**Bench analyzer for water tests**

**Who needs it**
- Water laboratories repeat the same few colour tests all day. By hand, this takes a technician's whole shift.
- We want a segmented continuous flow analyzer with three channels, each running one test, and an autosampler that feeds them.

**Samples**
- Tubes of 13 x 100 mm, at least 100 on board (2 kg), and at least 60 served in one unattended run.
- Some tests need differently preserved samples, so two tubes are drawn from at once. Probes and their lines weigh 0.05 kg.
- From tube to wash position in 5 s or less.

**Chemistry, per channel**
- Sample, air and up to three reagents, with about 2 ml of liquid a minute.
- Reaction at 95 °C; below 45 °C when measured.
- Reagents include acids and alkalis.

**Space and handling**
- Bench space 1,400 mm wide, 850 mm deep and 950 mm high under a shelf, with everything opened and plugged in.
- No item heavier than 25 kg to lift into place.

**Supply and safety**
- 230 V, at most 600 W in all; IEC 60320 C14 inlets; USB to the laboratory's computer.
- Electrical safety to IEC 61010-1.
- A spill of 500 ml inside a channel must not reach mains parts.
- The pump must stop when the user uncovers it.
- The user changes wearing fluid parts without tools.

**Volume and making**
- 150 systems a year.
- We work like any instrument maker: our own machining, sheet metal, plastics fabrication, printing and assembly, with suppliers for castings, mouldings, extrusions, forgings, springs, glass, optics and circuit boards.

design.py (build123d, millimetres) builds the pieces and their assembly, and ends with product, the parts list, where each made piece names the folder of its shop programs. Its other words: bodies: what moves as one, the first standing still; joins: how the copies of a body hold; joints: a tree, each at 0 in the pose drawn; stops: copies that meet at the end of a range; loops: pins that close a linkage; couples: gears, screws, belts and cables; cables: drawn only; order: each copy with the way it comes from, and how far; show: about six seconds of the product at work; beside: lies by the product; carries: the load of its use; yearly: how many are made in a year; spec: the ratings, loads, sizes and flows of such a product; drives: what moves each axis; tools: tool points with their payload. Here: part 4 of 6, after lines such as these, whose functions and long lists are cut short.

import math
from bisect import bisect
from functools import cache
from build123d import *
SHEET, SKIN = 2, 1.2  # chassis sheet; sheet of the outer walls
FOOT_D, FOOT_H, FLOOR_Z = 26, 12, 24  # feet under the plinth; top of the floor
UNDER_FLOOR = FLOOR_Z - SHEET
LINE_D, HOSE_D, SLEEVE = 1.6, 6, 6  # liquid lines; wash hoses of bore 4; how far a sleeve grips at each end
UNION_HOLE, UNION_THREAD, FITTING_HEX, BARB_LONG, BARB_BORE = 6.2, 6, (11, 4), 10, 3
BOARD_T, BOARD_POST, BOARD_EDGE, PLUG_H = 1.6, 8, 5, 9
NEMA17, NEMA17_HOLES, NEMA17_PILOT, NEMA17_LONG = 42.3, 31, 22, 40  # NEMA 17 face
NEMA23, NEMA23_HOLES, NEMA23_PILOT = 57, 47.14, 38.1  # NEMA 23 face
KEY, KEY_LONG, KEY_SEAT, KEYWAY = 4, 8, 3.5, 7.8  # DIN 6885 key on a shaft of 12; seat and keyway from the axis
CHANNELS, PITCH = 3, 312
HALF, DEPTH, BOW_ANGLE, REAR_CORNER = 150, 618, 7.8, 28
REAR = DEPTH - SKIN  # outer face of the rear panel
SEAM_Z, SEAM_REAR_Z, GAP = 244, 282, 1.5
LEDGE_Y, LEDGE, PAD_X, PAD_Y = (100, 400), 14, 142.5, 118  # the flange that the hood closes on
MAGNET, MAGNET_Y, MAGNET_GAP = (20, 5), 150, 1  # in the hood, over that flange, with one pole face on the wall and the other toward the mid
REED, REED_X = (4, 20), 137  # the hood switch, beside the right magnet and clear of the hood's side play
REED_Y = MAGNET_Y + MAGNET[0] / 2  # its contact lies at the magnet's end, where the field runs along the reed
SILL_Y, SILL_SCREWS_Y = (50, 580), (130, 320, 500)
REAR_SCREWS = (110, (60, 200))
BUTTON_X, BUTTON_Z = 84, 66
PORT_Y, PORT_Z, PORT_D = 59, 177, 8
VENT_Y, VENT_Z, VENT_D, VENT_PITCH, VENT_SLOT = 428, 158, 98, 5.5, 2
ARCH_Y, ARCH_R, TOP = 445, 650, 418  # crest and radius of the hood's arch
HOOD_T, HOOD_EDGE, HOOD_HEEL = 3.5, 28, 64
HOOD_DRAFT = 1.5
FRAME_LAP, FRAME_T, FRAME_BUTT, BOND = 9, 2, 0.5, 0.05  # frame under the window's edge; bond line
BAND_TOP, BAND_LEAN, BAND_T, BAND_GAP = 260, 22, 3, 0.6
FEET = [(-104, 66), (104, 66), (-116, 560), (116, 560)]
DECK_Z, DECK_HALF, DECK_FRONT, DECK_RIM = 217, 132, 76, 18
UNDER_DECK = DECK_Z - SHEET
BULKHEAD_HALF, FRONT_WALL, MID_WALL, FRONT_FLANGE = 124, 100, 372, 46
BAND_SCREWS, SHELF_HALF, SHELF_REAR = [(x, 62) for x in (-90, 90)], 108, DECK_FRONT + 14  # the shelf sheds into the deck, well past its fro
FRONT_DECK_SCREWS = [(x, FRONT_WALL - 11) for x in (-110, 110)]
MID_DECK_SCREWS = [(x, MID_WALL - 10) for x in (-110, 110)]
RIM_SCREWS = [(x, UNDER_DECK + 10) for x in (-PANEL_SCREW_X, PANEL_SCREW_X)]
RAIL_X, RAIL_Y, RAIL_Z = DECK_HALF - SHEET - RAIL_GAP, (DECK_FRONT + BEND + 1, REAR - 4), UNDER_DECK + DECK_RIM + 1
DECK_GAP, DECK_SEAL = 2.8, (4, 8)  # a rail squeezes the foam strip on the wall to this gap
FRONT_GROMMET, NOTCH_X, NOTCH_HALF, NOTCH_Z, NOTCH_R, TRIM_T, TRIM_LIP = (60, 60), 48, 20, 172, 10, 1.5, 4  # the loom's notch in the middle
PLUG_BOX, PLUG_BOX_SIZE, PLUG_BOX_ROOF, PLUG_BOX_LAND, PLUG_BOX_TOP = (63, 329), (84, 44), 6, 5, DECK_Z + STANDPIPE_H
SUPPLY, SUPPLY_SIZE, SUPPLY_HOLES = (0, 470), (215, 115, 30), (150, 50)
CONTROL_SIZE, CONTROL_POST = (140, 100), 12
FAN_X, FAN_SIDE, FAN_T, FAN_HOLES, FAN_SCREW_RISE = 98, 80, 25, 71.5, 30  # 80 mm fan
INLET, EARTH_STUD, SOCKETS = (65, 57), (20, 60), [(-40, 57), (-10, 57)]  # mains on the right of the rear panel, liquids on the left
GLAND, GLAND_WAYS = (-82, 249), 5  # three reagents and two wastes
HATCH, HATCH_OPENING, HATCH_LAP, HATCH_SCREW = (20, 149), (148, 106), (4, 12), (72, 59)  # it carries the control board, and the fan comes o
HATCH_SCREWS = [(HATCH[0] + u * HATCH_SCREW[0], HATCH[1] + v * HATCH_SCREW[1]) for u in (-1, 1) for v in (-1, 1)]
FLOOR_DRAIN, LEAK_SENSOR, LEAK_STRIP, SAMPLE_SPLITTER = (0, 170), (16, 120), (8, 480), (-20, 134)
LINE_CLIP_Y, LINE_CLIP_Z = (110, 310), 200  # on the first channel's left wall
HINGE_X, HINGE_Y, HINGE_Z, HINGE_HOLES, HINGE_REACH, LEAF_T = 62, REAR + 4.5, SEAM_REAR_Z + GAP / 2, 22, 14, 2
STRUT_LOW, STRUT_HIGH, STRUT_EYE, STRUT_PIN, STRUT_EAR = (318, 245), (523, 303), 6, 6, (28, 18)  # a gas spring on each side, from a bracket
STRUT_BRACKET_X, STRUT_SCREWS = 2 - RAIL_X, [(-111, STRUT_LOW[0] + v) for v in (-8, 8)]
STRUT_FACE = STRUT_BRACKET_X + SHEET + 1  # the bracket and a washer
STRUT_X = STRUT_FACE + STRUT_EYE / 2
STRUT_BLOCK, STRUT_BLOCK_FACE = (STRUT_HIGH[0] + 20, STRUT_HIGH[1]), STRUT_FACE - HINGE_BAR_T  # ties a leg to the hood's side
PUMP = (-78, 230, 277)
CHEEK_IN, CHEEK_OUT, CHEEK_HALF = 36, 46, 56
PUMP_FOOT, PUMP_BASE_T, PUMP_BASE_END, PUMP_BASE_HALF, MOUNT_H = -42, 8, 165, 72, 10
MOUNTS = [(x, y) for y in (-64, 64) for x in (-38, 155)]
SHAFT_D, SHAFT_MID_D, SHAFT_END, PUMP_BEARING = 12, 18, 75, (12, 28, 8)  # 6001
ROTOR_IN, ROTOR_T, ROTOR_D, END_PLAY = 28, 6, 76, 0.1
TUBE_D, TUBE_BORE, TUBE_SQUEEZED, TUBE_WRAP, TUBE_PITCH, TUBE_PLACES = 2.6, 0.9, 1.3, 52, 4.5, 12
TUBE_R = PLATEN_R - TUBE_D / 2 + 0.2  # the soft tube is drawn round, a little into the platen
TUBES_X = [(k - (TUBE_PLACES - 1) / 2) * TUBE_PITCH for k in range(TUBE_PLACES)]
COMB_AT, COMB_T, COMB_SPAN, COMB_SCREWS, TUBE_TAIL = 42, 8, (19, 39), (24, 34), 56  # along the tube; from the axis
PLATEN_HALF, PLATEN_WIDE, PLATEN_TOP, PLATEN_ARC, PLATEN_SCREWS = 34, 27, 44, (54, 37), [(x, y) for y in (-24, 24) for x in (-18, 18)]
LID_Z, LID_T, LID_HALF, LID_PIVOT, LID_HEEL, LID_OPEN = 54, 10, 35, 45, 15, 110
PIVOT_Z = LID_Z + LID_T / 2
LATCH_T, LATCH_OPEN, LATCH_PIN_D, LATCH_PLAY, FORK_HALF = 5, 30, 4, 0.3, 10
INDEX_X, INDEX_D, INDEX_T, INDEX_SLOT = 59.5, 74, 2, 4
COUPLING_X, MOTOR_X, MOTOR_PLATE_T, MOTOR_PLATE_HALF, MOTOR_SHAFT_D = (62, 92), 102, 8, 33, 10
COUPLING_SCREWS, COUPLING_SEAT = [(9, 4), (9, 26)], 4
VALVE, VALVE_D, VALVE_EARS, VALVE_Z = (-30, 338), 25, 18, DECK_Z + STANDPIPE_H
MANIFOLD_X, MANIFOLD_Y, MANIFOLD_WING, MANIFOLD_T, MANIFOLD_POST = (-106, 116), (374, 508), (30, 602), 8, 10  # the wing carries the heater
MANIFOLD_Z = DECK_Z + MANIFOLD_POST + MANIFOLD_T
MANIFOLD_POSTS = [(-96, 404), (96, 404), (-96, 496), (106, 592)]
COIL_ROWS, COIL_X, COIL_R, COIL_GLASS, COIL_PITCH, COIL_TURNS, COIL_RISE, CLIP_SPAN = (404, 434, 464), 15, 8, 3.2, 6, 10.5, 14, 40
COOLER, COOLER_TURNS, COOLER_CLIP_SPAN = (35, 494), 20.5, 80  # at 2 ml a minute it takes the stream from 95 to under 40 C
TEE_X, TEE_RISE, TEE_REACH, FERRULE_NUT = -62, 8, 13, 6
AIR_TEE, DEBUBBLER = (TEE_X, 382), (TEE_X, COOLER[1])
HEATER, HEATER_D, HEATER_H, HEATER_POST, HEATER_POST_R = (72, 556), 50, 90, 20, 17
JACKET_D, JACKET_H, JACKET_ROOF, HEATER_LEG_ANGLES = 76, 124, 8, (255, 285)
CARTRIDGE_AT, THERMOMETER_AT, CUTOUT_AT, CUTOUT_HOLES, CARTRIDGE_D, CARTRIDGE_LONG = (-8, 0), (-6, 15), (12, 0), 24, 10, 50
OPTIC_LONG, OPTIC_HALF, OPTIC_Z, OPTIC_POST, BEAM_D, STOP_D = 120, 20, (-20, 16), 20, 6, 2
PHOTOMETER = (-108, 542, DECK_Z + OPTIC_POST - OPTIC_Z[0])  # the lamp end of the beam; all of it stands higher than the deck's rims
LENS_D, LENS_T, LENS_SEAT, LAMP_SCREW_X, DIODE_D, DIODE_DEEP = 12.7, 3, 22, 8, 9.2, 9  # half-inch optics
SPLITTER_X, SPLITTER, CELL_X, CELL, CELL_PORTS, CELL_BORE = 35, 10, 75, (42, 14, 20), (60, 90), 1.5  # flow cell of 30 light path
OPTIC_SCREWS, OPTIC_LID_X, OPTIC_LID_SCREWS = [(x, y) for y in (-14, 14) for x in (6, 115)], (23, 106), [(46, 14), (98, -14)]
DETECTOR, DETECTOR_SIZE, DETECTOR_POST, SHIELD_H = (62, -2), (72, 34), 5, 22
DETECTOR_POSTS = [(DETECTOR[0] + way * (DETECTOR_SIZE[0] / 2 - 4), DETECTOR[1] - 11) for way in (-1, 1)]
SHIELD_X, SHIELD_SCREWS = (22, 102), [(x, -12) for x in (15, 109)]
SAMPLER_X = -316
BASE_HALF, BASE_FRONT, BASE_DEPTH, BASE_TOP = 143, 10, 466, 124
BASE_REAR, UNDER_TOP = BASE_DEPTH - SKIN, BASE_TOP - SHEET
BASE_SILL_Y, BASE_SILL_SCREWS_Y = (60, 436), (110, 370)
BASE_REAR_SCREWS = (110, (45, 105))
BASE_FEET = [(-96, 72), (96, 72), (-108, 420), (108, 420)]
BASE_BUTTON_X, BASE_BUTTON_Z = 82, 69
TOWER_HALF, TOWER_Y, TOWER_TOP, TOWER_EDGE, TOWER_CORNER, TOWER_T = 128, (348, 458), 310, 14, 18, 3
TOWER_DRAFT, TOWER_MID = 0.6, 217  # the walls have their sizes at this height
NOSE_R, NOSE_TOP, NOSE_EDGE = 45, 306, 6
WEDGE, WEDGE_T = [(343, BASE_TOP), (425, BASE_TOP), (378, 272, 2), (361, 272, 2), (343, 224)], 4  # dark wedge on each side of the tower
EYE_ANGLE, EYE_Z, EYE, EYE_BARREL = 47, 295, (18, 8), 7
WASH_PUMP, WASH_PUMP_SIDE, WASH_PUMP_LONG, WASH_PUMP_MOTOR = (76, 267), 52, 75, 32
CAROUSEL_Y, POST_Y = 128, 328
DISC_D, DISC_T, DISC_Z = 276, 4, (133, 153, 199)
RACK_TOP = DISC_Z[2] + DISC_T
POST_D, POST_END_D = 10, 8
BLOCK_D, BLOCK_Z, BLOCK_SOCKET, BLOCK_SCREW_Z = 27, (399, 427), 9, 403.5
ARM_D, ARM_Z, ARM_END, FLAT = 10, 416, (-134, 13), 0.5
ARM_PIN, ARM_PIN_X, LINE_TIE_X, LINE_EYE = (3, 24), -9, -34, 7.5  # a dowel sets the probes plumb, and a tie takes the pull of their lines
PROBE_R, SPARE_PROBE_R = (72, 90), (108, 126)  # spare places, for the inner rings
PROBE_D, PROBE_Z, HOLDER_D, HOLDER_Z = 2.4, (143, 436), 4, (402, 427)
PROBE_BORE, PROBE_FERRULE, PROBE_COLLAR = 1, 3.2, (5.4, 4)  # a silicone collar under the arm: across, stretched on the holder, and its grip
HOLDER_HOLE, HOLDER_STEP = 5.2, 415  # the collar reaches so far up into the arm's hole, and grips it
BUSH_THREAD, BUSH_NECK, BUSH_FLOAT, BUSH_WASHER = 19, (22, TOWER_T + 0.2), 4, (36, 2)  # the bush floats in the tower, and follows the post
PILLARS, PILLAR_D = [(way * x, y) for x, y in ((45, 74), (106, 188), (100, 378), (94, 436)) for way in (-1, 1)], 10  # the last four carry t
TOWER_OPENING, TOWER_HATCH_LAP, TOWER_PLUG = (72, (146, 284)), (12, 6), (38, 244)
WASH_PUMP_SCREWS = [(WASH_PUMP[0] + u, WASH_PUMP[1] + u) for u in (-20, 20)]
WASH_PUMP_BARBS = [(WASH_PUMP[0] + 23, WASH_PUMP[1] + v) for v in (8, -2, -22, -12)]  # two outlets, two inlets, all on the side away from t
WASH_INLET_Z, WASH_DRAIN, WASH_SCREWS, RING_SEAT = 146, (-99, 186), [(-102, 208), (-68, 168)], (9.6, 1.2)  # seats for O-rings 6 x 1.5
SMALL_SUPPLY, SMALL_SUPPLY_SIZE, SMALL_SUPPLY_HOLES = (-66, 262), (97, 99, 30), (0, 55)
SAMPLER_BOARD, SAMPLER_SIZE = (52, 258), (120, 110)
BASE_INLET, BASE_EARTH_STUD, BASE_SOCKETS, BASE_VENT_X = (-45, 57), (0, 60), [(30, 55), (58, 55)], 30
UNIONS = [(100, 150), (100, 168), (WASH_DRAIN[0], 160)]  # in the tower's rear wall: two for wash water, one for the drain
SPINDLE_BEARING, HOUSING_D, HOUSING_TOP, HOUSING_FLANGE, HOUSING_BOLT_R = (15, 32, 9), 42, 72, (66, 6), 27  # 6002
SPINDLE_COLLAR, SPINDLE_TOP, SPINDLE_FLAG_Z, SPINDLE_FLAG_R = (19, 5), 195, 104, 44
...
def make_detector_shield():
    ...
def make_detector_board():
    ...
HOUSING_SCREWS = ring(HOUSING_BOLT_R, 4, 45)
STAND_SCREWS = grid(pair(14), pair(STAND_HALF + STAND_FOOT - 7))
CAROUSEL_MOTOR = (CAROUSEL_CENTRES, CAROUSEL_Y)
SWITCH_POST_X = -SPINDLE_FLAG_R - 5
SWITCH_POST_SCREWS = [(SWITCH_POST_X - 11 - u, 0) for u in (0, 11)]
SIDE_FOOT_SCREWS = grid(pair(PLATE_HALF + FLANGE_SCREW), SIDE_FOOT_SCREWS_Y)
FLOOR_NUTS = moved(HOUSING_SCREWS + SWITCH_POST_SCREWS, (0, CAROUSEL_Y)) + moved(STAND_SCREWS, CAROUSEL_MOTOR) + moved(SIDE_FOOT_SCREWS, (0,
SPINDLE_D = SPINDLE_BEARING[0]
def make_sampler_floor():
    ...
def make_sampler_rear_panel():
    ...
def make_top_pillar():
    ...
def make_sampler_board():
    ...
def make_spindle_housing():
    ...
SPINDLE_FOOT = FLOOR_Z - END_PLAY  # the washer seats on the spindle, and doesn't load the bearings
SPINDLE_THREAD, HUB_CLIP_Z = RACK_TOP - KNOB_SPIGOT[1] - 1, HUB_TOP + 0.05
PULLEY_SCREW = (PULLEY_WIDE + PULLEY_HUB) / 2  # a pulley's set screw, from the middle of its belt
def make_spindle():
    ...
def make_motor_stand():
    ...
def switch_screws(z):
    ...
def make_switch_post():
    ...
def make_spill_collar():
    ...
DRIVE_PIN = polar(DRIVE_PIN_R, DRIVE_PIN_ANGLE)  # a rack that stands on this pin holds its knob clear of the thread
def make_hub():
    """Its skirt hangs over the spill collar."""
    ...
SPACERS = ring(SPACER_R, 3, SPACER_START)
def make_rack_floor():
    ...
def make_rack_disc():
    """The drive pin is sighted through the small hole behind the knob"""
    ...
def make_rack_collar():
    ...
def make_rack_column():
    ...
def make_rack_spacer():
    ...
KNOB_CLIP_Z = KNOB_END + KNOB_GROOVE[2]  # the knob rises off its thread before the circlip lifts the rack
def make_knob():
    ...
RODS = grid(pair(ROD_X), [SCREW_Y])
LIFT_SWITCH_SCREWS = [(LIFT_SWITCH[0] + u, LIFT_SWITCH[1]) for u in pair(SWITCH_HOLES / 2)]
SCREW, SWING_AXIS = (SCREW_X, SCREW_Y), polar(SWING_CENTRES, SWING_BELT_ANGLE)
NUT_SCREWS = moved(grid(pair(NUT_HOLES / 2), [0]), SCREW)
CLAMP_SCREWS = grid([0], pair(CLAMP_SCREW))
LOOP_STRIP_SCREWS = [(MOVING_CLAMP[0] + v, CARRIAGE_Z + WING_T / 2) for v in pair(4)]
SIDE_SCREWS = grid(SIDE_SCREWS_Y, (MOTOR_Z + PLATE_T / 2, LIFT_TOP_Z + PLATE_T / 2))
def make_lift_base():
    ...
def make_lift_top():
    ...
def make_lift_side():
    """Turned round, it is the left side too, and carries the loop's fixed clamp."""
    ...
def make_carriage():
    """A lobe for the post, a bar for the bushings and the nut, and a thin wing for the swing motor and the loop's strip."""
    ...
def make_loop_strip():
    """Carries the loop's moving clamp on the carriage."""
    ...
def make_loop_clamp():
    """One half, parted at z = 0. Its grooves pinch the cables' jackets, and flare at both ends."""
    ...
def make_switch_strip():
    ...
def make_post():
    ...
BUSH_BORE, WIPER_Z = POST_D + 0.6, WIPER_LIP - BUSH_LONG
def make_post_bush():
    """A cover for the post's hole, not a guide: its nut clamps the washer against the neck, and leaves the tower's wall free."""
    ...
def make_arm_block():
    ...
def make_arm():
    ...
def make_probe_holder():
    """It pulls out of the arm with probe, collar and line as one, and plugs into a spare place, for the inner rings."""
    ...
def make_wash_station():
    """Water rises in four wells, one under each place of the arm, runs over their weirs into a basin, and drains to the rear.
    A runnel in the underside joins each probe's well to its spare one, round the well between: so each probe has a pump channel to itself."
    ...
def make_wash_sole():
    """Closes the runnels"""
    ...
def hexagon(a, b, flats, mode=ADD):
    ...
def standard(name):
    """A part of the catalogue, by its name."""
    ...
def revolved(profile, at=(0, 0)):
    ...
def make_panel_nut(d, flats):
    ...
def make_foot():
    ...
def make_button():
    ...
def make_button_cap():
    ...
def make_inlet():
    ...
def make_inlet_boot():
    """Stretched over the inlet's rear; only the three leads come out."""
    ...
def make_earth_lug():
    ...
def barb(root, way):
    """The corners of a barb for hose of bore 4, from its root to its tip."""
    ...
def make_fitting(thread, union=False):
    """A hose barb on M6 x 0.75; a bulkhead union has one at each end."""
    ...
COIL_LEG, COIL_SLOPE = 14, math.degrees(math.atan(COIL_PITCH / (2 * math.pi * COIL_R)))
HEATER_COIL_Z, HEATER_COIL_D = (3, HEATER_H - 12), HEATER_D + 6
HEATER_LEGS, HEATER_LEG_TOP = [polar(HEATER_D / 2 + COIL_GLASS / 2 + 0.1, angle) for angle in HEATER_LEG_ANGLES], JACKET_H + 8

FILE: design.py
def make_heater_jacket():
    """Pushed over the coil; its roof covers the terminals."""
    with BuildPart() as jacket:
        rounds("Z", 0, JACKET_H, JACKET_D)
        holes("Z", 0, JACKET_H - JACKET_ROOF, HEATER_COIL_D - 1)
        holes("Z", 0, JACKET_H, 10)
        holes("Z", HEATER_COIL_Z[1] - 1, JACKET_H, COIL_GLASS + 0.4, HEATER_LEGS)
    return jacket.part


def make_cartridge():
    return revolved([(0, -CARTRIDGE_LONG), (CARTRIDGE_D, -CARTRIDGE_LONG), (CARTRIDGE_D, 0), (6, 0), (6, 5), (0, 5)])


def make_thermometer():
    with BuildPart() as probe:
        rounds("Z", -11, 0, 4)
        hexagon(0, 4, 7)
        rounds("Z", 4, 12, 4.5)
    return probe.part


def make_cutout():
    with BuildPart() as cutout:
        rounds("Z", 0, 11, 16)
        slab("Z", 0, 1, pair(4), pair(CUTOUT_HOLES / 2 + 3.5), 3)
        for u in pair(4):
            slab("Z", 11, 18, (u - 0.4, u + 0.4), pair(2.4))
        holes("Z", 0, 1, 3.2, grid([0], pair(CUTOUT_HOLES / 2)))
    return cutout.part


def make_splitter():
    with BuildPart() as cube:
        Box(SPLITTER, SPLITTER, SPLITTER)
    return cube.part


CELL_PORT_Z = OPTIC_Z[1] + 6


def make_flow_cell():
    """Self-masking: black quartz, clear only in the two windows that close its bore. Its ports have ferrule nuts."""
    left, right = CELL_X - CELL[0] / 2, CELL_X + CELL[0] / 2
    with BuildPart() as cell:
        slab("Z", -8, CELL[2] - 8, (left, right), pair(CELL[1] / 2))
        rounds("Z", 0, CELL_PORT_Z, FERRULE_NUT, grid(CELL_PORTS, [0]))
        holes("Z", 0, CELL_PORT_Z, 1, grid(CELL_PORTS, [0]))
        holes("Z", CELL[2] - 8, CELL_PORT_Z, LINE_D, grid(CELL_PORTS, [0]))
        for a, b in ((left, CELL_PORTS[0] - 2), (CELL_PORTS[0] - 1, CELL_PORTS[1] + 1), (CELL_PORTS[1] + 2, right)):
            holes("X", a, b, CELL_BORE)
    return cell.part


def make_photodiode():
    return revolved([(0, -DIODE_DEEP), (DIODE_D, -DIODE_DEEP), (DIODE_D, 0), (5, 0), (5, 3), (0, 3)])


def make_status_lamp():
    with BuildPart() as lamp:
        slab("Z", BOND, 1, pair(EYE[0] / 2), pair(EYE[1] / 2), 1)
        rounds("Z", -12, BOND, EYE_BARREL - 0.1)
    return lamp.part


def make_wash_pump():
    """Two channels; the head stands in front of the tower's wall, and the motor behind it."""
    (x, z), face, half = WASH_PUMP, TOWER_Y[0], WASH_PUMP_SIDE / 2
    with BuildPart() as pump:
        slab("Y", face - WASH_PUMP_LONG, face, (x - half, x + half), (z - half, z + half), 3)
        rounds("Y", face, face + 50, WASH_PUMP_MOTOR, [WASH_PUMP])
        for at in WASH_PUMP_BARBS:
            turned([(0, face), (4.2, face), *barb(face + FITTING_HEX[1], 1)[1:]], "Y", at)
        holes("Y", face - 8, face, 4, WASH_PUMP_SCREWS)
    return pump.part


def make_probe():
    """Its ferrule rests on the holder and sets its depth, and takes the sample line."""
    ferrule, long = HOLDER_Z[1] - PROBE_Z[0], PROBE_Z[1] - PROBE_Z[0]
    with BuildPart() as probe:
        turned([(PROBE_BORE, 0), (PROBE_D, 0), (PROBE_D, ferrule), (PROBE_FERRULE, ferrule), (PROBE_FERRULE, long), (LINE_D, long), (LINE_D, long - SLEEVE), (PROBE_BORE, long - SLEEVE)])
    return probe.part


def make_probe_collar():
    """Grips holder and probe, and is squeezed in the arm's hole; z = 0 is the holder's end."""
    (d, grip), stem, top = PROBE_COLLAR, HOLDER_D - 0.1, HOLDER_STEP - HOLDER_Z[0]
    return revolved([(PROBE_D - 0.4, -grip), (HOLDER_D, -grip), (d, 0), (d, top), (stem, top), (stem, 0), (PROBE_D - 0.4, 0)])


# ---------------------------------------------------------------- where the copies lie
UNITS = [*(Pos(k * PITCH, 0, 0) for k in range(CHANNELS)), Pos(SAMPLER_X, 0, 0)]
SAMPLER = CHANNELS  # its number among the units
HERE = [Location()]
LUG_PITCH = 4  # each earth lead has a nut of its own

def on(axis, at, spots=((0, 0),), way=1):
    """Places on a plane, their z along the axis or against it."""
    z = Vector(WAYS[axis]) * way
    return [Location(Plane(across(axis, at).from_local_coords(spot), x_dir=WAYS["X"] if axis == "Z" else Vector(WAYS["Z"]).cross(z), z_dir=z)) for spot in spots]


def on_both_sides(x, spot, way=1):
    """A place at the left, with its z along x or against it, and its mirror image at the right."""
    return on("X", x, [spot], way) + on("X", -x, [spot], -way)


def left_and_right(y):
    """A piece that is drawn at the left, and the same piece turned half round to the right."""
    return [Pos(0, y, 0) * Rot(0, 0, turn) * Pos(0, -y, 0) for turn in (0, 180)]


def within_frame(frame, places):
    return {name: [frame * at for at in spots] for name, spots in places.items()}


def on_rear_panel(rear, inlet, stud, sockets, wall_screws, more_nuts=()):
    inside, wall_screws = rear - SHEET, grid(pair(wall_screws[0]), wall_screws[1])
    return {
        "Rear panel nut": on("Z", FLOOR_Z + SHEET, flange_screws(rear, -1)) + on("Y", inside, [*wall_screws, *more_nuts], -1),
        "Inlet nut": on("Y", inside, inlet_screws(inlet), -1),
        "Mains inlet": on("Y", rear, [inlet]),
        "Inlet screw": on("Y", rear + 3, inlet_screws(inlet)),
        "Inlet boot": [at * Rot(0, 0, 180 * (inlet[0] > 0)) for at in on("Y", rear, [inlet])],
        "Earth stud": on("Y", rear, [stud], -1),
        "Earth lug": [at * Rot(0, 0, -90) for k in (0, 1) for at in on("Y", inside - k * LUG_PITCH, [stud], -1)],
        "Earth nut": [at for k in (0, 1) for at in on("Y", inside - k * LUG_PITCH - 0.8, [stud], -1)],
        "Socket nut": on("Y", inside, sockets, -1),
        "Panel screw": on("Z", UNDER_FLOOR, flange_screws(rear, -1), -1),
        "Wall screw": on("Y", rear + SKIN, wall_screws),
    }


def on_wall(feet, sills, button):
    return {
        "Foot": on("Z", FOOT_H, feet),
        "Foot nut": on("Z", FLOOR_Z, feet),
        "Sill nut": on("Z", FLOOR_Z + SKIN, sills),
        "Sill screw": on("Z", UNDER_FLOOR, sills, -1),
        "Button": [button],
        "Button cap": [button],
        "Button nut": [button * Pos(0, 0, -SKIN - 0.1) * Rot(180, 0, 0)],
    }


ROTOR_DISCS = [Location(Plane((side * ROTOR_IN, 0, 0), x_dir=WAYS["Z"], z_dir=(side, 0, 0))) for side in (-1, 1)]
PUMP_BEARINGS = on("X", -CHEEK_IN, way=-1) + on("X", CHEEK_IN)
FITTED_TUBES = TUBES_X[::2]  # waste, three reagents, sample, air
TUBE_ENDS = {(k, side): Location(Plane((x, *along_tube(side, TUBE_TAIL, TUBE_R)), x_dir=WAYS["X"], z_dir=(0, *along_tube(side, 1, 0))))
             for side in (-1, 1) for k, x in enumerate(FITTED_TUBES) if x != FITTED_TUBES[-1] or side > 0}  # the air tube draws from the room
IN_PUMP = {
    **{name: HERE for name in ("Pump base", "Left cheek", "Right cheek", "Motor plate", "Rotor shaft", "Index disc", "Platen", "Platen lid")},
    "Rotor key": on("Z", KEY_SEAT, grid(pair(ROTOR_KEY_AT), [0])),
    "Rotor disc": ROTOR_DISCS,
    "Roller bearing": [disc * Pos(*spot) for disc in ROTOR_DISCS for spot in ROLLER_PLACES],
    "Roller": on("X", 0, ROLLER_PLACES),
    "Pump bearing inner ring": PUMP_BEARINGS,
    "Pump bearing outer ring": PUMP_BEARINGS,
    "Index set screw": on("Z", SHAFT_D / 2 - FLAT + 6, [(INDEX_HUB_X + 4, 0)]),
    "Coupling": on("X", COUPLING_X[0]),
    "Coupling screw, thread lock": [on("X", COUPLING_X[0])[0] * at for at in on("Y", COUPLING_SEAT, COUPLING_SCREWS)],
    "Pump motor": on("X", MOTOR_X, way=-1),
    "Pump motor output": on("X", MOTOR_X, way=-1),
    "Pump motor screw, thread lock": on("X", MOTOR_X - MOTOR_PLATE_T, square(NEMA23_HOLES), -1),
    "Pump dowel": on("Z", PUMP_FOOT + 8, PUMP_DOWELS, -1),
    "Pump screw, thread lock": on("Z", PUMP_FOOT - PUMP_BASE_T, PUMP_SCREWS, -1),
    "Index switch": on("Z", PUMP_FOOT, [(INDEX_X, 0)]),
    "Index switch screw": on("Z", PUMP_FOOT + 3, INDEX_SWITCH_SCREWS),
    "Comb": [Rot(-side * TUBE_WRAP, 0, 0) * Pos(0, side * COMB_AT, 0) * Rot(90, 0, 0) for side in (-1, 1)],
    "Comb screw": on("X", -CHEEK_OUT, COMB_HOLES, -1) + on("X", CHEEK_OUT, COMB_HOLES),
    "Pump tube": [Pos(x, 0, 0) for x in FITTED_TUBES],
    "Pump sleeve": list(TUBE_ENDS.values()),
    "Platen spring": on("Z", PLATEN_TOP, PLATEN_SCREWS),
    "Platen screw": on("Z", PLATEN_TOP, PLATEN_SCREWS),
    "Latch": [Pos(0, -LID_PIVOT, PIVOT_Z)],
    "Latch pin": on("X", -FORK_HALF, [(-LID_PIVOT, PIVOT_Z)]),
    "Pump rod": on("X", 0, PUMP_RODS),
    "Catch roller": on("X", 0, PUMP_RODS[1:]),
    "Rod clip": [at * Rot(0, 0, -90) for side in (-1, 1) for at in on("X", side * (ROD_GROOVE[0] + 0.05), PUMP_RODS, side)],
    "Lid stop": on("X", 16 - CHEEK_OUT, [STOP_PIN], -1) + on("X", CHEEK_OUT - 16, [STOP_PIN]),
    "Pump mount": on("Z", PUMP_FOOT - PUMP_BASE_T - MOUNT_H, MOUNTS),
    "Mount screw, thread lock": on("Z", PUMP_FOOT, MOUNTS),
}
HEATER_Z = MANIFOLD_Z + HEATER_POST
IN_HEATER = {
    "Heater core": HERE,
    "Heater coil": HERE,
    "Heater jacket": HERE,
    "Heater post": on("Z", 0, HEATER_POSTS, -1),
    "Heater screw": on("Z", -HEATER_POST - MANIFOLD_T, HEATER_POSTS, -1),
    "Heater sleeve": on("Z", HEATER_LEG_TOP, HEATER_LEGS),
    "Cartridge heater": on("Z", HEATER_H, [CARTRIDGE_AT]),
    "Cartridge set screw": on("X", CARTRIDGE_AT[0] - CARTRIDGE_D / 2 - 10, [(0, HEATER_SCREW_Z)], -1),
    "Thermometer": on("Z", HEATER_H, [THERMOMETER_AT]),
    "Thermal cut-out": on("Z", HEATER_H, [CUTOUT_AT]),
    "Cut-out screw": on("Z", HEATER_H + 1, CUTOUT_SCREWS),
}
DETECTOR_PLACE = on("Y", OPTIC_HALF + DETECTOR_POST, [DETECTOR])[0]
IN_PHOTOMETER = {
    **{name: HERE for name in ("Photometer body", "Photometer lid", "Lamp holder", "Flow cell", "Detector shield")},
    "Lens": on("X", LENS_SEAT - LENS_T),
    "Filter": on("X", LAMP_NOSE),
    "Lamp": on("X", LAMP_SEAT - 1),
    "Lamp set screw": on("Z", (LENS_D + 0.05) / 2 + 8, [(LAMP_SCREW_X, 0)]),
    "Beam splitter": [Pos(SPLITTER_X, 0, 0)],
    "Photodiode": on("X", OPTIC_LONG) + on("Y", -OPTIC_HALF, [(SPLITTER_X, 0)], -1),
    "Cell screw": on("Y", -CELL[1] / 2 - 16, [(CELL_X, 2)], -1),
    "Photometer lid screw": on("Z", OPTIC_Z[1] + SKIN, OPTIC_LID_SCREWS),
    "Photometer screw": on("Z", OPTIC_Z[1], OPTIC_SCREWS),
    "Photometer post": on("Z", OPTIC_Z[0] - OPTIC_POST, OPTIC_SCREWS),
    "Detector post": on("Y", OPTIC_HALF, DETECTOR_POSTS),
    "Detector board": [DETECTOR_PLACE],
    "Detector screw": on("Y", OPTIC_HALF + DETECTOR_POST + BOARD_T, DETECTOR_POSTS),
    "Shield screw": on("Y", OPTIC_HALF + SKIN, SHIELD_SCREWS),
}
WINDOW_MIDDLE = Pos(0, ARCH_Y, ARCH_Z) * Rot(sum(WINDOW_ANGLES) / 2, 0, 0)
STRUT_WAY = Vector(0, STRUT_HIGH[0] - STRUT_LOW[0], STRUT_HIGH[1] - STRUT_LOW[1]).normalized()
STRUTS_X = pair(-STRUT_X)
STRUT_PLACES = [Location(Plane((x, *STRUT_LOW), x_dir=WAYS["X"], z_dir=STRUT_WAY)) for x in STRUTS_X]
CONTROL_PLACE = on("Y", REAR + SKIN - CONTROL_POST, [HATCH], -1)[0]
GLAND_PLACE = on("Y", REAR, [GLAND])[0]
COILS = [(on("X", x - COIL_PITCH * count / 2, [(y, MANIFOLD_Z + COIL_RISE)])[0] * Rot(0, 0, 180), count)
         for x, y, count in (*((COIL_X, row, COIL_TURNS) for row in COIL_ROWS), (*COOLER, COOLER_TURNS))]
COIL_ENDS = [[at * Pos(-side * COIL_R, 0, COIL_PITCH * count * (side > 0)) * Rot(90 - side * COIL_SLOPE, 0, 0) * Pos(0, 0, COIL_LEG) for side in (-1, 1)] for at, count in COILS]
IN_CHANNEL = {
    **{name: HERE for name in ("Plinth", "Floor", "Front bulkhead", "Middle bulkhead", "Rear panel", "Fan bracket", "Body", "Insert", "Band", "Deck", "Hood", "Window",
                               "Hatch", "Manifold plate", "Drain pipe", "Left rail", "Right rail", "Plug box", "Edge trim")},
    "Window frame": [WINDOW_MIDDLE * Rot(0, turn, 0) * WINDOW_MIDDLE.inverse() for turn in (0, 180)],
    **on_wall(FEET, sill_screws(HALF, SILL_SCREWS_Y), on_bow(BUTTON_X, BUTTON_Z)),
    **on_rear_panel(REAR, INLET, EARTH_STUD, SOCKETS, REAR_SCREWS, HINGE_SCREWS + HATCH_SCREWS),
    **within_frame(Pos(PUMP), IN_PUMP),
    **within_frame(Pos(*HEATER, HEATER_Z), IN_HEATER),
    **within_frame(Pos(PHOTOMETER), IN_PHOTOMETER),
    "Link socket": on("Y", REAR, SOCKETS),
    "Link plug": on("Y", REAR, SOCKETS),  # the last one holds the bus's terminator
    "Tube gland": [GLAND_PLACE],
    "Gland nut": on("Y", REAR - SHEET, [GLAND], -1),
    "Port grommet": on("X", SKIN - HALF, [(PORT_Y, PORT_Z)], -1) + on("X", HALF - SKIN, [(PORT_Y, PORT_Z)]),
    "Hood pad": on("Z", SEAM_Z, grid(pair(PAD_X), [PAD_Y])),
    "Hood magnet": [Pos(side * (HALF - HOOD_T - BOND), MAGNET_Y, SEAM_Z + GAP) * Rot(0, -side * HOOD_DRAFT, 0) * Pos(-side * MAGNET[1] / 2, 0, MAGNET_GAP - GAP) for side in (-1, 1)],
    "Hood switch": on("Z", SEAM_Z, [(REED_X, REED_Y)]),
    "Hatch screw": on("Y", REAR + SKIN, HATCH_SCREWS),
    "Front bulkhead nut": on("Z", FLOOR_Z + SHEET, flange_screws(FRONT_WALL, 1)) + on("Z", UNDER_DECK - SHEET, BAND_SCREWS + FRONT_DECK_SCREWS, -1),
    "Middle bulkhead nut": on("Z", FLOOR_Z + SHEET, flange_screws(MID_WALL, 1)) + on("Z", UNDER_DECK - SHEET, MID_DECK_SCREWS, -1) + on("Y", MID_WALL, FAN_BRACKET_SCREWS, -1),
    "Fan nut": on("X", FAN_X - SHEET, square(FAN_HOLES, VENT_Y, VENT_Z), -1),
    "Deck nut": on("Z", UNDER_DECK, DECK_NUTS, -1),
    "Rim nut": on("Y", REAR - 2 * SHEET, RIM_SCREWS, -1),
    "Strut bracket": left_and_right(STRUT_LOW[0]),
    "Strut nut": on_both_sides(STRUT_BRACKET_X, STRUT_LOW, -1),
    "Strut bracket screw, thread lock": on("Z", DECK_Z + SHEET, STRUT_BRACKET_SCREWS),
    "Rail screw": on("Z", DECK_Z + SKIN, RAIL_SCREWS),
    "Deck seal": [Pos(0, 0, RAIL_Z + DECK_SEAL[1] / 2 - 0.5) * Rot(0, turn, 0) for turn in (180, 0)],
    "Deck socket": on("Z", PLUG_BOX_TOP, DECK_SOCKETS),  # no two have the same pins, key and gender
    "Deck plug": on("Z", PLUG_BOX_TOP, DECK_SOCKETS),
    "Bulkhead screw": on("Z", UNDER_FLOOR, WALL_FOOT_SCREWS[:4], -1),
    "Bulkhead grommet": on("Y", FRONT_WALL, [FRONT_GROMMET]),
    "Standpipe": on("Z", DECK_Z, [VALVE]),
    "Supply": [Pos(*SUPPLY, FLOOR_Z) * Rot(0, 0, 180)],
    "Supply screw": on("Z", UNDER_FLOOR, supply_screws(SUPPLY, SUPPLY_HOLES), -1),
    "Hatch standoff": on("Y", REAR + SKIN, board_posts(CONTROL_SIZE, HATCH), -1),
    "Control board": [CONTROL_PLACE],
    "Board screw": on("Y", REAR + SKIN - CONTROL_POST - BOARD_T, board_posts(CONTROL_SIZE, HATCH), -1),
    "Fan bracket screw, thread lock": on("Y", MID_WALL + 2 * SHEET, FAN_BRACKET_SCREWS),
    "Fan": on("X", FAN_X, [(VENT_Y, VENT_Z)]),
    "Fan screw, thread lock": on("X", FAN_X + FAN_T, square(FAN_HOLES, VENT_Y, VENT_Z)),
    "Band screw": on("Z", UNDER_DECK + BAND_T, BAND_SCREWS),
    "Deck screw": on("Z", DECK_Z, FRONT_DECK_SCREWS + MID_DECK_SCREWS),
    "Rim screw": on("Y", REAR, RIM_SCREWS),
    "Leak sensor": on("Z", DECK_Z, [LEAK_SENSOR]),
    "Air valve": on("Z", VALVE_Z, [VALVE]),
    "Valve screw": on("Z", VALVE_Z + 2, moved(VALVE_SCREWS, VALVE)),
    "Manifold post": on("Z", DECK_Z, MANIFOLD_POSTS),
    "Manifold screw": on("Z", MANIFOLD_Z, MANIFOLD_POSTS),
    "Injection tee": on("Z", MANIFOLD_Z, TEES),
    "Debubbler": on("Z", MANIFOLD_Z, [DEBUBBLER]),
    "Coil clip": on("Z", MANIFOLD_Z, CLIPS),
    "Mixing coil": [at for at, _ in COILS[:-1]],
    "Cooling coil": [COILS[-1][0]],
    "Coil sleeve": sum(COIL_ENDS, []),
    "Fixed leaf": [Pos(x, HINGE_Y, HINGE_Z) for x in pair(HINGE_X)],
    "Moving leaf": [HOOD_HINGE * Pos(x, 0, 0) for x in pair(HINGE_X)],
    "Hinge bar": [HINGE_BAR_PLACE],
    "Hood screw": HOOD_SCREWS,
    "Hinge screw, thread lock": on("Y", REAR + LEAF_T, HINGE_SCREWS),
    "Strut block": left_and_right(STRUT_BLOCK[0]),
    "Strut insert": on_both_sides(STRUT_BLOCK_FACE, STRUT_BLOCK),
    "Strut block screw, thread lock": on_both_sides(STRUT_FACE, STRUT_BLOCK),
    "Gas spring rod": STRUT_PLACES,
    "Gas spring tube": STRUT_PLACES,
    "Upper strut screw, thread lock": on_both_sides(STRUT_FACE, STRUT_HIGH),
    "Lower strut screw, thread lock": on_both_sides(STRUT_FACE, STRUT_LOW),
    "Strut washer": on_both_sides(STRUT_BRACKET_X + SHEET, STRUT_LOW),
}
IN_FIRST_CHANNEL = {
    **IN_CHANNEL,
    "Sample splitter": on("Z", DECK_Z, [SAMPLE_SPLITTER]),
    "Line clip": [at * Rot(0, 0, 90) for at in on("X", -HALF, grid(LINE_CLIP_Y, [LINE_CLIP_Z]), -1)],
}

SPINDLE_BEARINGS = on("Z", FLOOR_Z + SPINDLE_BEARING[2], way=-1) + on("Z", HOUSING_TOP - SPINDLE_BEARING[2])
MOTOR_FLAT = 2  # the flat of a stepper's shaft, from its axis
IN_CAROUSEL = {
    **{name: HERE for name in ("Spindle housing", "Spindle", "Hub", "Spill collar", "Switch post")},
    "Spindle bearing inner ring": SPINDLE_BEARINGS,
    "Spindle bearing outer ring": SPINDLE_BEARINGS,
    "Spindle washer": on("Z", SPINDLE_FOOT, way=-1),
    "Spindle screw, thread lock": on("Z", SPINDLE_FOOT - 1.6, way=-1),
    "Housing screw, thread lock": on("Z", FLOOR_Z + HOUSING_FLANGE[1], HOUSING_SCREWS),
    "Carousel pulley": on("Z", CAROUSEL_BELT_Z),
    "Carousel pulley set screw, thread lock": on("X", SPINDLE_D / 2 - FLAT + 6, [(0, CAROUSEL_BELT_Z + PULLEY_SCREW)]),
    "Carousel belt": on("Z", CAROUSEL_BELT_Z),
    "Carousel flag": on("X", 50 - SPINDLE_FLAG_R, [(0, SPINDLE_FLAG_Z)], -1),
    "Carousel switch": [at * Rot(0, 0, 90) for at in on("X", SWITCH_POST_X, [(0, SPINDLE_FLAG_Z)])],
    "Carousel switch screw": on("X", SWITCH_POST_X + 3, switch_screws(SPINDLE_FLAG_Z)),
    "Carousel switch nut": on("X", SWITCH_POST_X - SHEET, switch_screws(SPINDLE_FLAG_Z), -1),
    "Switch post screw": on("Z", FLOOR_Z + SHEET, SWITCH_POST_SCREWS),
    "Hub key": [at * Rot(0, 0, 90) for at in on("X", KEY_SEAT, [(0, HUB_KEY_Z)])],
    "Hub clip": on("Z", HUB_CLIP_Z),
    "Drive pin": on("Z", HUB_Z + 0.5, [DRIVE_PIN]),
    "Rack floor": on("Z", DISC_Z[0]),
    "Rack disc": [Pos(0, 0, z) for z in DISC_Z[1:]],
    "Rack collar": on("Z", DISC_Z[0] + DISC_T),
    "Rack column": on("Z", DISC_Z[1] + DISC_T),
    "Rack spacer": on("Z", DISC_Z[0], SPACERS),
    "Knob": on("Z", RACK_TOP),
    "Knob clip": on("Z", RACK_TOP + KNOB_CLIP_Z + 0.05),
}
AT_CAROUSEL_MOTOR = {
    "Motor stand": HERE,
    "Stand screw, thread lock": on("Z", FLOOR_Z + SHEET, STAND_SCREWS),
    "Carousel motor": on("Z", MOTOR_Z),
    "Carousel motor rotor": on("Z", MOTOR_Z),
    "Carousel motor screw, thread lock": on("Z", MOTOR_Z + SHEET, square(NEMA17_HOLES)),
    "Carousel pinion": on("Z", CAROUSEL_BELT_Z),
    "Carousel pinion set screw, thread lock": on("X", MOTOR_FLAT + 5, [(0, CAROUSEL_BELT_Z + PULLEY_SCREW)]),
}
POST_BEARINGS = on("Z", CARRIAGE_Z + POST_BEARING[2], way=-1) + on("Z", CARRIAGE_TOP - POST_BEARING[2])
LIFT_MOTOR = [Pos(*SCREW, MOTOR_Z) * Rot(0, 0, 90)]
SWING_MOTOR = on("Z", CARRIAGE_Z + WING_T, [SWING_AXIS], -1)
IN_LIFT = {
    **{name: HERE for name in ("Lift base", "Lift top", "Carriage", "Switch strip", "Loop strip", "Post", "Arm block")},
    "Lift side": [Location(), Pos(0, 2 * SCREW_Y, 0) * Rot(0, 0, 180)],
    "Lift side screw, thread lock": on("X", -PLATE_HALF - SHEET, SIDE_SCREWS, -1) + on("X", PLATE_HALF + SHEET, SIDE_SCREWS),
    "Lift foot screw, thread lock": on("Z", FLOOR_Z + SHEET, SIDE_FOOT_SCREWS),
    "Lift motor": LIFT_MOTOR,
    "Lead screw": LIFT_MOTOR,
    "Lift motor screw, thread lock": on("Z", MOTOR_Z + PLATE_T, square(NEMA17_HOLES, *SCREW)),
    "Lead nut": on("Z", CARRIAGE_TOP, [SCREW]),
    "Lead nut screw, thread lock": on("Z", CARRIAGE_TOP + 3.5, NUT_SCREWS),
    "Guide rod": on("Z", MOTOR_Z + PLATE_T - ROD_SEAT, RODS),
    "Lower buffer": on("Z", CARRIAGE_Z - BUFFER_H, RODS),
    "Upper buffer": on("Z", LIFT_TOP_Z - BUFFER_H, RODS),
    "Linear bushing": on("Z", CARRIAGE_TOP - BUSHING[2], RODS),
    "Lift switch": on("Z", LIFT_TOP_Z, [LIFT_SWITCH], -1),  # the lift homes upward, before anything else moves
    "Lift switch screw": on("Z", LIFT_TOP_Z - 3, LIFT_SWITCH_SCREWS, -1),
    "Lift flag": on("Z", CARRIAGE_Z, [LIFT_SWITCH]),
    "Cable clip": on("X", PLATE_HALF + SHEET, grid([CABLE_CLIP_Y], CABLE_CLIP_Z)),
    "Lead clip": on("Z", CARRIAGE_TOP, [LEAD_CLIP]) + [at * Rot(0, 0, 90) for at in on("X", SWING_AXIS[0] - NEMA17 / 2, [MOTOR_CLIP], -1)],
    "Loop clamp": [on("X", LOOP_X, [at], way)[0] * Rot(0, 0, 180 * (way != outward)) for way in (1, -1) for at, outward in ((FIXED_CLAMP, -1), (MOVING_CLAMP, 1))],
    "Loop clamp screw, thread lock": on("X", LOOP_X - CLAMP_T, moved(CLAMP_SCREWS, FIXED_CLAMP) + moved(CLAMP_SCREWS, MOVING_CLAMP), -1),
    "Lift side nut": on("X", -PLATE_HALF, moved(CLAMP_SCREWS, FIXED_CLAMP)),
    "Loop strip nut": on("X", -PLATE_HALF, moved(CLAMP_SCREWS, MOVING_CLAMP)),
    "Loop strip screw, thread lock": on("X", -PLATE_HALF - SHEET, LOOP_STRIP_SCREWS, -1),
    "Tower plug": on("X", PLATE_HALF + SHEET, [TOWER_PLUG]),
    "Post bearing inner ring": POST_BEARINGS,
    "Post bearing outer ring": POST_BEARINGS,
    "Post pulley": on("Z", SWING_BELT_Z),
    "Post pulley set screw, thread lock": on("X", POST_END_D / 2 - FLAT + 6, [(0, SWING_BELT_Z + PULLEY_SCREW)]),
    "Swing motor": SWING_MOTOR,
    "Swing motor rotor": SWING_MOTOR,
    "Swing motor screw, thread lock": on("Z", CARRIAGE_Z, square(NEMA17_HOLES, *SWING_AXIS), -1),
    "Swing pinion": on("Z", SWING_BELT_Z, [SWING_AXIS]),
    "Swing pinion set screw, thread lock": on("X", SWING_AXIS[0] + MOTOR_FLAT + 5, [(SWING_AXIS[1], SWING_BELT_Z + PULLEY_SCREW)]),
    "Swing belt": [Pos(0, 0, SWING_BELT_Z) * Rot(0, 0, SWING_BELT_ANGLE)],
    "Swing flag": on("X", -POST_D / 2 + 0.5, [(0, SWING_FLAG_Z)]),
    "Swing switch": [at * Rot(0, 0, 90) for at in on("X", LOBE_HALF, [(0, SWING_FLAG_Z)], -1)],
    "Swing switch screw": on("X", LOBE_HALF - 3, switch_screws(SWING_FLAG_Z), -1),
    "Swing switch nut": on("X", LOBE_HALF + SHEET, switch_screws(SWING_FLAG_Z)),
    "Strip screw": on("X", LOBE_HALF + SHEET, grid([0], SWING_STRIP_SCREWS)),
    "Post bush": on("Z", NOSE_TOP),
    "Bush washer": on("Z", NOSE_TOP - BUSH_NECK[1], way=-1),
    "Bush nut": on("Z", NOSE_TOP - BUSH_NECK[1] - BUSH_WASHER[1], way=-1),
    "Wiper ring": on("Z", NOSE_TOP + WIPER_Z),
    "Block set screw, thread lock": on("X", POST_END_D / 2 - FLAT + 10, [(0, BLOCK_SCREW_Z)]),
    "Arm": on("Z", ARM_Z),
    "Arm pin": on("Z", BLOCK_Z[0], [(ARM_PIN_X, 0)]),
    "Line tie": on("Z", ARM_Z, [(LINE_TIE_X, 0)]),
    "Arm lock screw": on("Z", ARM_Z + ARM_D / 2 - FLAT + 8),
    "Probe holder": [Pos(-r, 0, 0) for r in PROBE_R],
    "Probe": [Pos(-r, 0, PROBE_Z[0]) for r in PROBE_R],
    "Probe collar": on("Z", HOLDER_Z[0], [(-r, 0) for r in PROBE_R]),  # keeps holder and probe down, and lets the probe slip if it strikes something
}
SAMPLER_BOARD_PLACE = Pos(*SAMPLER_BOARD, UNDER_FLOOR + BOARD_POST)

IN_SAMPLER = {
    **{name: HERE for name in ("Sampler plinth", "Sampler floor", "Sampler rear panel", "Sampler wall", "Sampler top", "Top seal", "Coaming", "Tower cover", "Hose duct")},
    **on_wall(BASE_FEET, sill_screws(BASE_HALF, BASE_SILL_SCREWS_Y), on_bow(BASE_BUTTON_X, BASE_BUTTON_Z, BASE_FRONT)),
    **on_rear_panel(BASE_REAR, BASE_INLET, BASE_EARTH_STUD, BASE_SOCKETS, BASE_REAR_SCREWS),
    **within_frame(Pos(0, CAROUSEL_Y, 0), IN_CAROUSEL),
    **within_frame(Pos(*CAROUSEL_MOTOR, 0), AT_CAROUSEL_MOTOR),
    **within_frame(Pos(0, POST_Y, 0), IN_LIFT),
    "USB socket": on("Y", BASE_REAR, BASE_SOCKETS[:1]),
    "Link socket": on("Y", BASE_REAR, BASE_SOCKETS[1:]),
    "Link plug": on("Y", BASE_REAR, BASE_SOCKETS[1:]),
    "Sampler supply": on("Z", FLOOR_Z, [SMALL_SUPPLY]),
    "Sampler supply screw": on("Z", UNDER_FLOOR, supply_screws(SMALL_SUPPLY, SMALL_SUPPLY_HOLES), -1),
    "Board standoff": on("Z", UNDER_FLOOR, board_posts(SAMPLER_SIZE, SAMPLER_BOARD)),
    "Sampler board": [SAMPLER_BOARD_PLACE],
    "Board screw": on("Z", UNDER_FLOOR + BOARD_POST + BOARD_T, board_posts(SAMPLER_SIZE, SAMPLER_BOARD)),
    "Floor nut": on("Z", UNDER_FLOOR, FLOOR_NUTS, -1),
    "Top pillar": on("Z", FLOOR_Z, PILLARS),
    "Pillar screw": on("Z", UNDER_FLOOR, PILLARS, -1),
    "Top screw": on("Z", BASE_TOP, PILLARS),
    "Tower block": on("Z", BASE_TOP, TOWER_BOSSES),
    "Tower insert": on("Z", BASE_TOP, TOWER_BOSSES, -1),
    "Tower screw": on("Z", UNDER_TOP, TOWER_BOSSES, -1),
    "Tower wedge": [Pos(side * TOWER_HALF, 0, TOWER_MID) * Rot(0, -side * TOWER_DRAFT, 0) * Pos(min(side, 0) * WEDGE_T, 0, 0.1 - TOWER_MID) for side in (-1, 1)],
    "Status lamp": [EYE_PLACE],
    **within_frame(ON_TOWER, {"Wash station": HERE, "Wash sole": HERE, "Wash pump": HERE, "Wash barb": on("Y", TOWER_Y[0], WASH_PORTS),
                              "Barb seal": on("Y", TOWER_Y[0] - RING_SEAT[1] / 2, WASH_PORTS),
                              "Wash pump screw": on("Y", TOWER_Y[0] + TOWER_T, WASH_PUMP_SCREWS), "Wash station screw": on("Y", TOWER_Y[0] + TOWER_T, WASH_SCREWS)}),
    **within_frame(BEHIND_TOWER, {"Tower hatch": HERE, "Tower hatch insert": on("Y", TOWER_Y[1], TOWER_HATCH_SCREWS), "Tower hatch screw": on("Y", TOWER_Y[1] + SHEET, TOWER_HATCH_SCREWS),
                                  "Union": on("Y", TOWER_Y[1], UNIONS), "Union nut": on("Y", TOWER_Y[1] - TOWER_T, UNIONS, -1)}),
    "Hose clip": [ON_TOWER * at for at in on("Y", TOWER_Y[0] + FITTING_HEX[1], WASH_PUMP_BARBS + WASH_PORTS)] + [BEHIND_TOWER * at for at in on("Y", TOWER_Y[1] - UNION_THREAD, UNIONS, -1)],
}
PLACES = [IN_FIRST_CHANNEL, *(CHANNELS - 1) * [IN_CHANNEL], IN_SAMPLER]

STANDARD = {
    "ISO7380 M3x6": ("Board screw", "Detector screw", "Tower hatch screw", "Cut-out screw", "Photometer lid screw", "Shield screw", "Carousel motor screw, thread lock", "Sampler supply screw"),
    "ISO7380 M3x8": ("Carousel switch screw", "Swing switch screw", "Loop strip screw, thread lock"),
    "ISO7380 M3x10": ("Valve screw",),
    "ISO7380 M3x16": ("Loop clamp screw, thread lock",),
    "ISO4762 M3x8": ("Inlet screw", "Index switch screw", "Lift switch screw", "Lift side screw, thread lock", "Strip screw"),
    "ISO4762 M3x10": ("Swing motor screw, thread lock", "Lead nut screw, thread lock", "Coupling screw, thread lock"),
    "ISO4762 M3x12": ("Lift motor screw, thread lock",),
    "ISO4762 M3x16": ("Comb screw",),
    "ISO7380 M4x6": ("Wall screw", "Panel screw", "Bulkhead screw", "Supply screw", "Fan bracket screw, thread lock", "Deck screw", "Rim screw", "Hinge screw, thread lock",
                     "Hatch screw", "Sill screw", "Stand screw, thread lock", "Switch post screw", "Lift foot screw, thread lock"),
    "ISO7380 M4x8": ("Band screw", "Pillar screw", "Top screw", "Tower screw", "Rail screw", "Strut bracket screw, thread lock"),
    "ISO7380 M4x10": ("Housing screw, thread lock", "Wash pump screw", "Hood screw"),
    "ISO7380 M4x12": ("Mount screw, thread lock", "Wash station screw"),
    "ISO7380 M4x16": ("Pump screw, thread lock", "Heater screw"),
    "ISO7380 M4x30": ("Fan screw, thread lock",),
    "ISO4762 M4x40": ("Photometer screw",),
    "ISO4762 M5x12": ("Strut block screw, thread lock",),
    "ISO4762 M5x16": ("Pump motor screw, thread lock",),
    "ISO7380 M6x12": ("Spindle screw, thread lock",),
    "ISO4026 M3x5": ("Carousel pinion set screw, thread lock", "Swing pinion set screw, thread lock"),
    "ISO4026 M3x6": ("Index set screw", "Carousel pulley set screw, thread lock", "Post pulley set screw, thread lock"),
    "ISO4026 M3x8": ("Lamp set screw",),
    "ISO4026 M4x10": ("Cartridge set screw", "Block set screw, thread lock"),
    "ISO2338 2.5x22": ("Swing flag",),
    "ISO2338 2.5x45": ("Lift flag",),
    "ISO2338 2.5x50": ("Carousel flag",),
    "ISO2338 3x24": ("Arm pin",),
    "ISO2338 4x16": ("Pump dowel", "Lid stop"),
    "ISO2338 4x20": ("Latch pin",),
    "ISO2338 4x22": ("Drive pin",),
    "ISO4032 M4": ("Earth nut",),
    "ISO7089 M5": ("Strut washer",),
    "CLINCH M3": ("Inlet nut", "Carousel switch nut", "Swing switch nut", "Lift side nut", "Loop strip nut"),
    "CLINCH M4": ("Sill nut", "Rear panel nut", "Front bulkhead nut", "Middle bulkhead nut", "Fan nut", "Rim nut", "Floor nut"),
    "CLINCH M5": ("Strut nut",),
    "CLINCH M6": ("Foot nut",),
    "STANDOFF M3x8": ("Board standoff",),
    "STANDOFF M3x12": ("Hatch standoff",),
    "STUD M4x12": ("Earth stud",),
    "INSERT M3x3": ("Tower hatch insert",),
    "INSERT M4x8": ("Tower insert",),
    "INSERT M5x10": ("Strut insert",),
    "DIN6799 5": ("Rod clip",),
    "DIN6799 10": ("Hub clip",),
    "ORING 6x1.5": ("Barb seal",),
    "LED 5": ("Lamp",),
}
CATALOGUE = {name: part for part, names in STANDARD.items() for name in names}


def fitted(name, piece=None):
    """Every copy of a piece: those in the channels from the left, then those in the sampler."""
    piece = standard(CATALOGUE[name]) if piece is None else piece
    return [unit * at * piece for unit, places in zip(UNITS, PLACES) for at in places.get(name, ())]


if __name__ == "__main__":
    assembly = Compound(children=[
        *fitted("Plinth", make_plinth()),  # Plinth
        *fitted("Floor", make_floor()),  # Floor
        *fitted("Front bulkhead", make_front_bulkhead()),  # Front bulkhead
        *fitted("Middle bulkhead", make_middle_bulkhead()),  # Middle bulkhead
        *fitted("Rear panel", make_rear_panel()),  # Rear panel
        *fitted("Fan bracket", make_fan_bracket()),  # Fan bracket
        *fitted("Body", make_body()),  # Body
        *fitted("Insert", make_insert()),  # Insert
        *fitted("Band", make_band()),  # Band
        *fitted("Deck", make_deck()),  # Deck
        *fitted("Drain pipe", make_drain_pipe()),  # Drain pipe
        *fitted("Standpipe", make_standpipe()),  # Standpipe
        *fitted("Left rail", make_left_rail()),  # Left rail
        *fitted("Right rail", make_right_rail()),  # Right rail
        *fitted("Plug box", make_plug_box()),  # Plug box
        *fitted("Strut bracket", make_strut_bracket()),  # Strut bracket
        *fitted("Hood", make_hood()),  # Hood
        *fitted("Window", make_window()),  # Window
        *fitted("Hatch", make_hatch()),  # Hatch
        *fitted("Strut block", make_strut_block()),  # Strut block
        *fitted("Manifold plate", make_manifold_plate()),  # Manifold plate
        *fitted("Window frame", make_window_frame()),  # Window frame
        *fitted("Pump base", make_pump_base()),  # Pump base
        *fitted("Left cheek", make_left_cheek()),  # Left cheek
        *fitted("Right cheek", make_right_cheek()),  # Right cheek
        *fitted("Motor plate", make_motor_plate()),  # Motor plate
        *fitted("Rotor shaft", make_rotor_shaft()),  # Rotor shaft
        *fitted("Index disc", make_index_disc()),  # Index disc
        *fitted("Platen", make_platen()),  # Platen
        *fitted("Platen lid", make_platen_lid()),  # Platen lid
        *fitted("Rotor disc", make_rotor_disc()),  # Rotor disc
        *fitted("Roller", make_roller()),  # Roller
        *fitted("Comb", make_comb()),  # Comb
        *fitted("Platen spring", make_platen_spring()),  # Platen spring
        *fitted("Latch", make_latch()),  # Latch
        *fitted("Pump rod", make_pump_rod()),  # Pump rod
        *fitted("Catch roller", make_catch_roller()),  # Catch roller
        *fitted("Heater core", make_heater_core()),  # Heater core
        *fitted("Photometer body", make_photometer_body()),  # Photometer body
        *fitted("Photometer lid", make_photometer_lid()),  # Photometer lid
        *fitted("Lamp holder", make_lamp_holder()),  # Lamp holder
        *fitted("Detector shield", make_detector_shield()),  # Detector shield
        *fitted("Detector board", make_detector_board()),  # Detector board
        *fitted("Control board", make_control_board()),  # Control board
        *fitted("Hinge bar", make_hinge_bar()),  # Hinge bar
        *fitted("Sampler plinth", make_sampler_plinth()),  # Sampler plinth
        *fitted("Sampler floor", make_sampler_floor()),  # Sampler floor
        *fitted("Sampler rear panel", make_sampler_rear_panel()),  # Sampler rear panel
        *fitted("Sampler wall", make_sampler_wall()),  # Sampler wall
        *fitted("Sampler top", make_sampler_top()),  # Sampler top
        *fitted("Tower cover", make_tower_cover()),  # Tower cover
        *fitted("Tower hatch", make_tower_hatch()),  # Tower hatch
        *fitted("Coaming", make_coaming()),  # Coaming
        *fitted("Hose duct", make_hose_duct()),  # Hose duct
        *fitted("Spindle housing", make_spindle_housing()),  # Spindle housing
        *fitted("Spindle", make_spindle()),  # Spindle
        *fitted("Hub", make_hub()),  # Hub
        *fitted("Spill collar", make_spill_collar()),  # Spill collar
        *fitted("Switch post", make_switch_post()),  # Switch post
        *fitted("Rack floor", make_rack_floor()),  # Rack floor
        *fitted("Rack disc", make_rack_disc()),  # Rack disc
        *fitted("Rack collar", make_rack_collar()),  # Rack collar
        *fitted("Rack column", make_rack_column()),  # Rack column
        *fitted("Rack spacer", make_rack_spacer()),  # Rack spacer
        *fitted("Knob", make_knob()),  # Knob
        *fitted("Motor stand", make_motor_stand()),  # Motor stand
        *fitted("Lift base", make_lift_base()),  # Lift base
        *fitted("Lift top", make_lift_top()),  # Lift top
        *fitted("Carriage", make_carriage()),  # Carriage
        *fitted("Switch strip", make_switch_strip()),  # Switch strip
        *fitted("Loop strip", make_loop_strip()),  # Loop strip
        *fitted("Loop clamp", make_loop_clamp()),  # Loop clamp
        *fitted("Post", make_post()),  # Post
        *fitted("Arm block", make_arm_block()),  # Arm block
        *fitted("Lift side", make_lift_side()),  # Lift side
        *fitted("Post bush", make_post_bush()),  # Post bush
        *fitted("Arm", make_arm()),  # Arm
        *fitted("Probe holder", make_probe_holder()),  # Probe holder
        *fitted("Sampler board", make_sampler_board()),  # Sampler board
        *fitted("Top pillar", make_top_pillar()),  # Top pillar
        *fitted("Tower block", make_tower_block()),  # Tower block
        *fitted("Tower wedge", make_tower_wedge()),  # Tower wedge
        *fitted("Wash station", make_wash_station()),  # Wash station
        *fitted("Wash sole", make_wash_sole()),  # Wash sole
        *fitted("Foot", make_foot()),  # Foot
        *fitted("Button", make_button()),  # Button
        *fitted("Button cap", make_button_cap()),  # Button cap
        *fitted("Button nut", make_panel_nut(19, 22)),  # Button nut
        *fitted("Mains inlet", make_inlet()),  # Mains inlet
        *fitted("Inlet boot", make_inlet_boot()),  # Inlet boot
        *fitted("Earth lug", make_earth_lug()),  # Earth lug
        *fitted("Socket nut", make_panel_nut(12, 15)),  # Socket nut
        *fitted("Union", make_fitting(UNION_THREAD, union=True)),  # Union
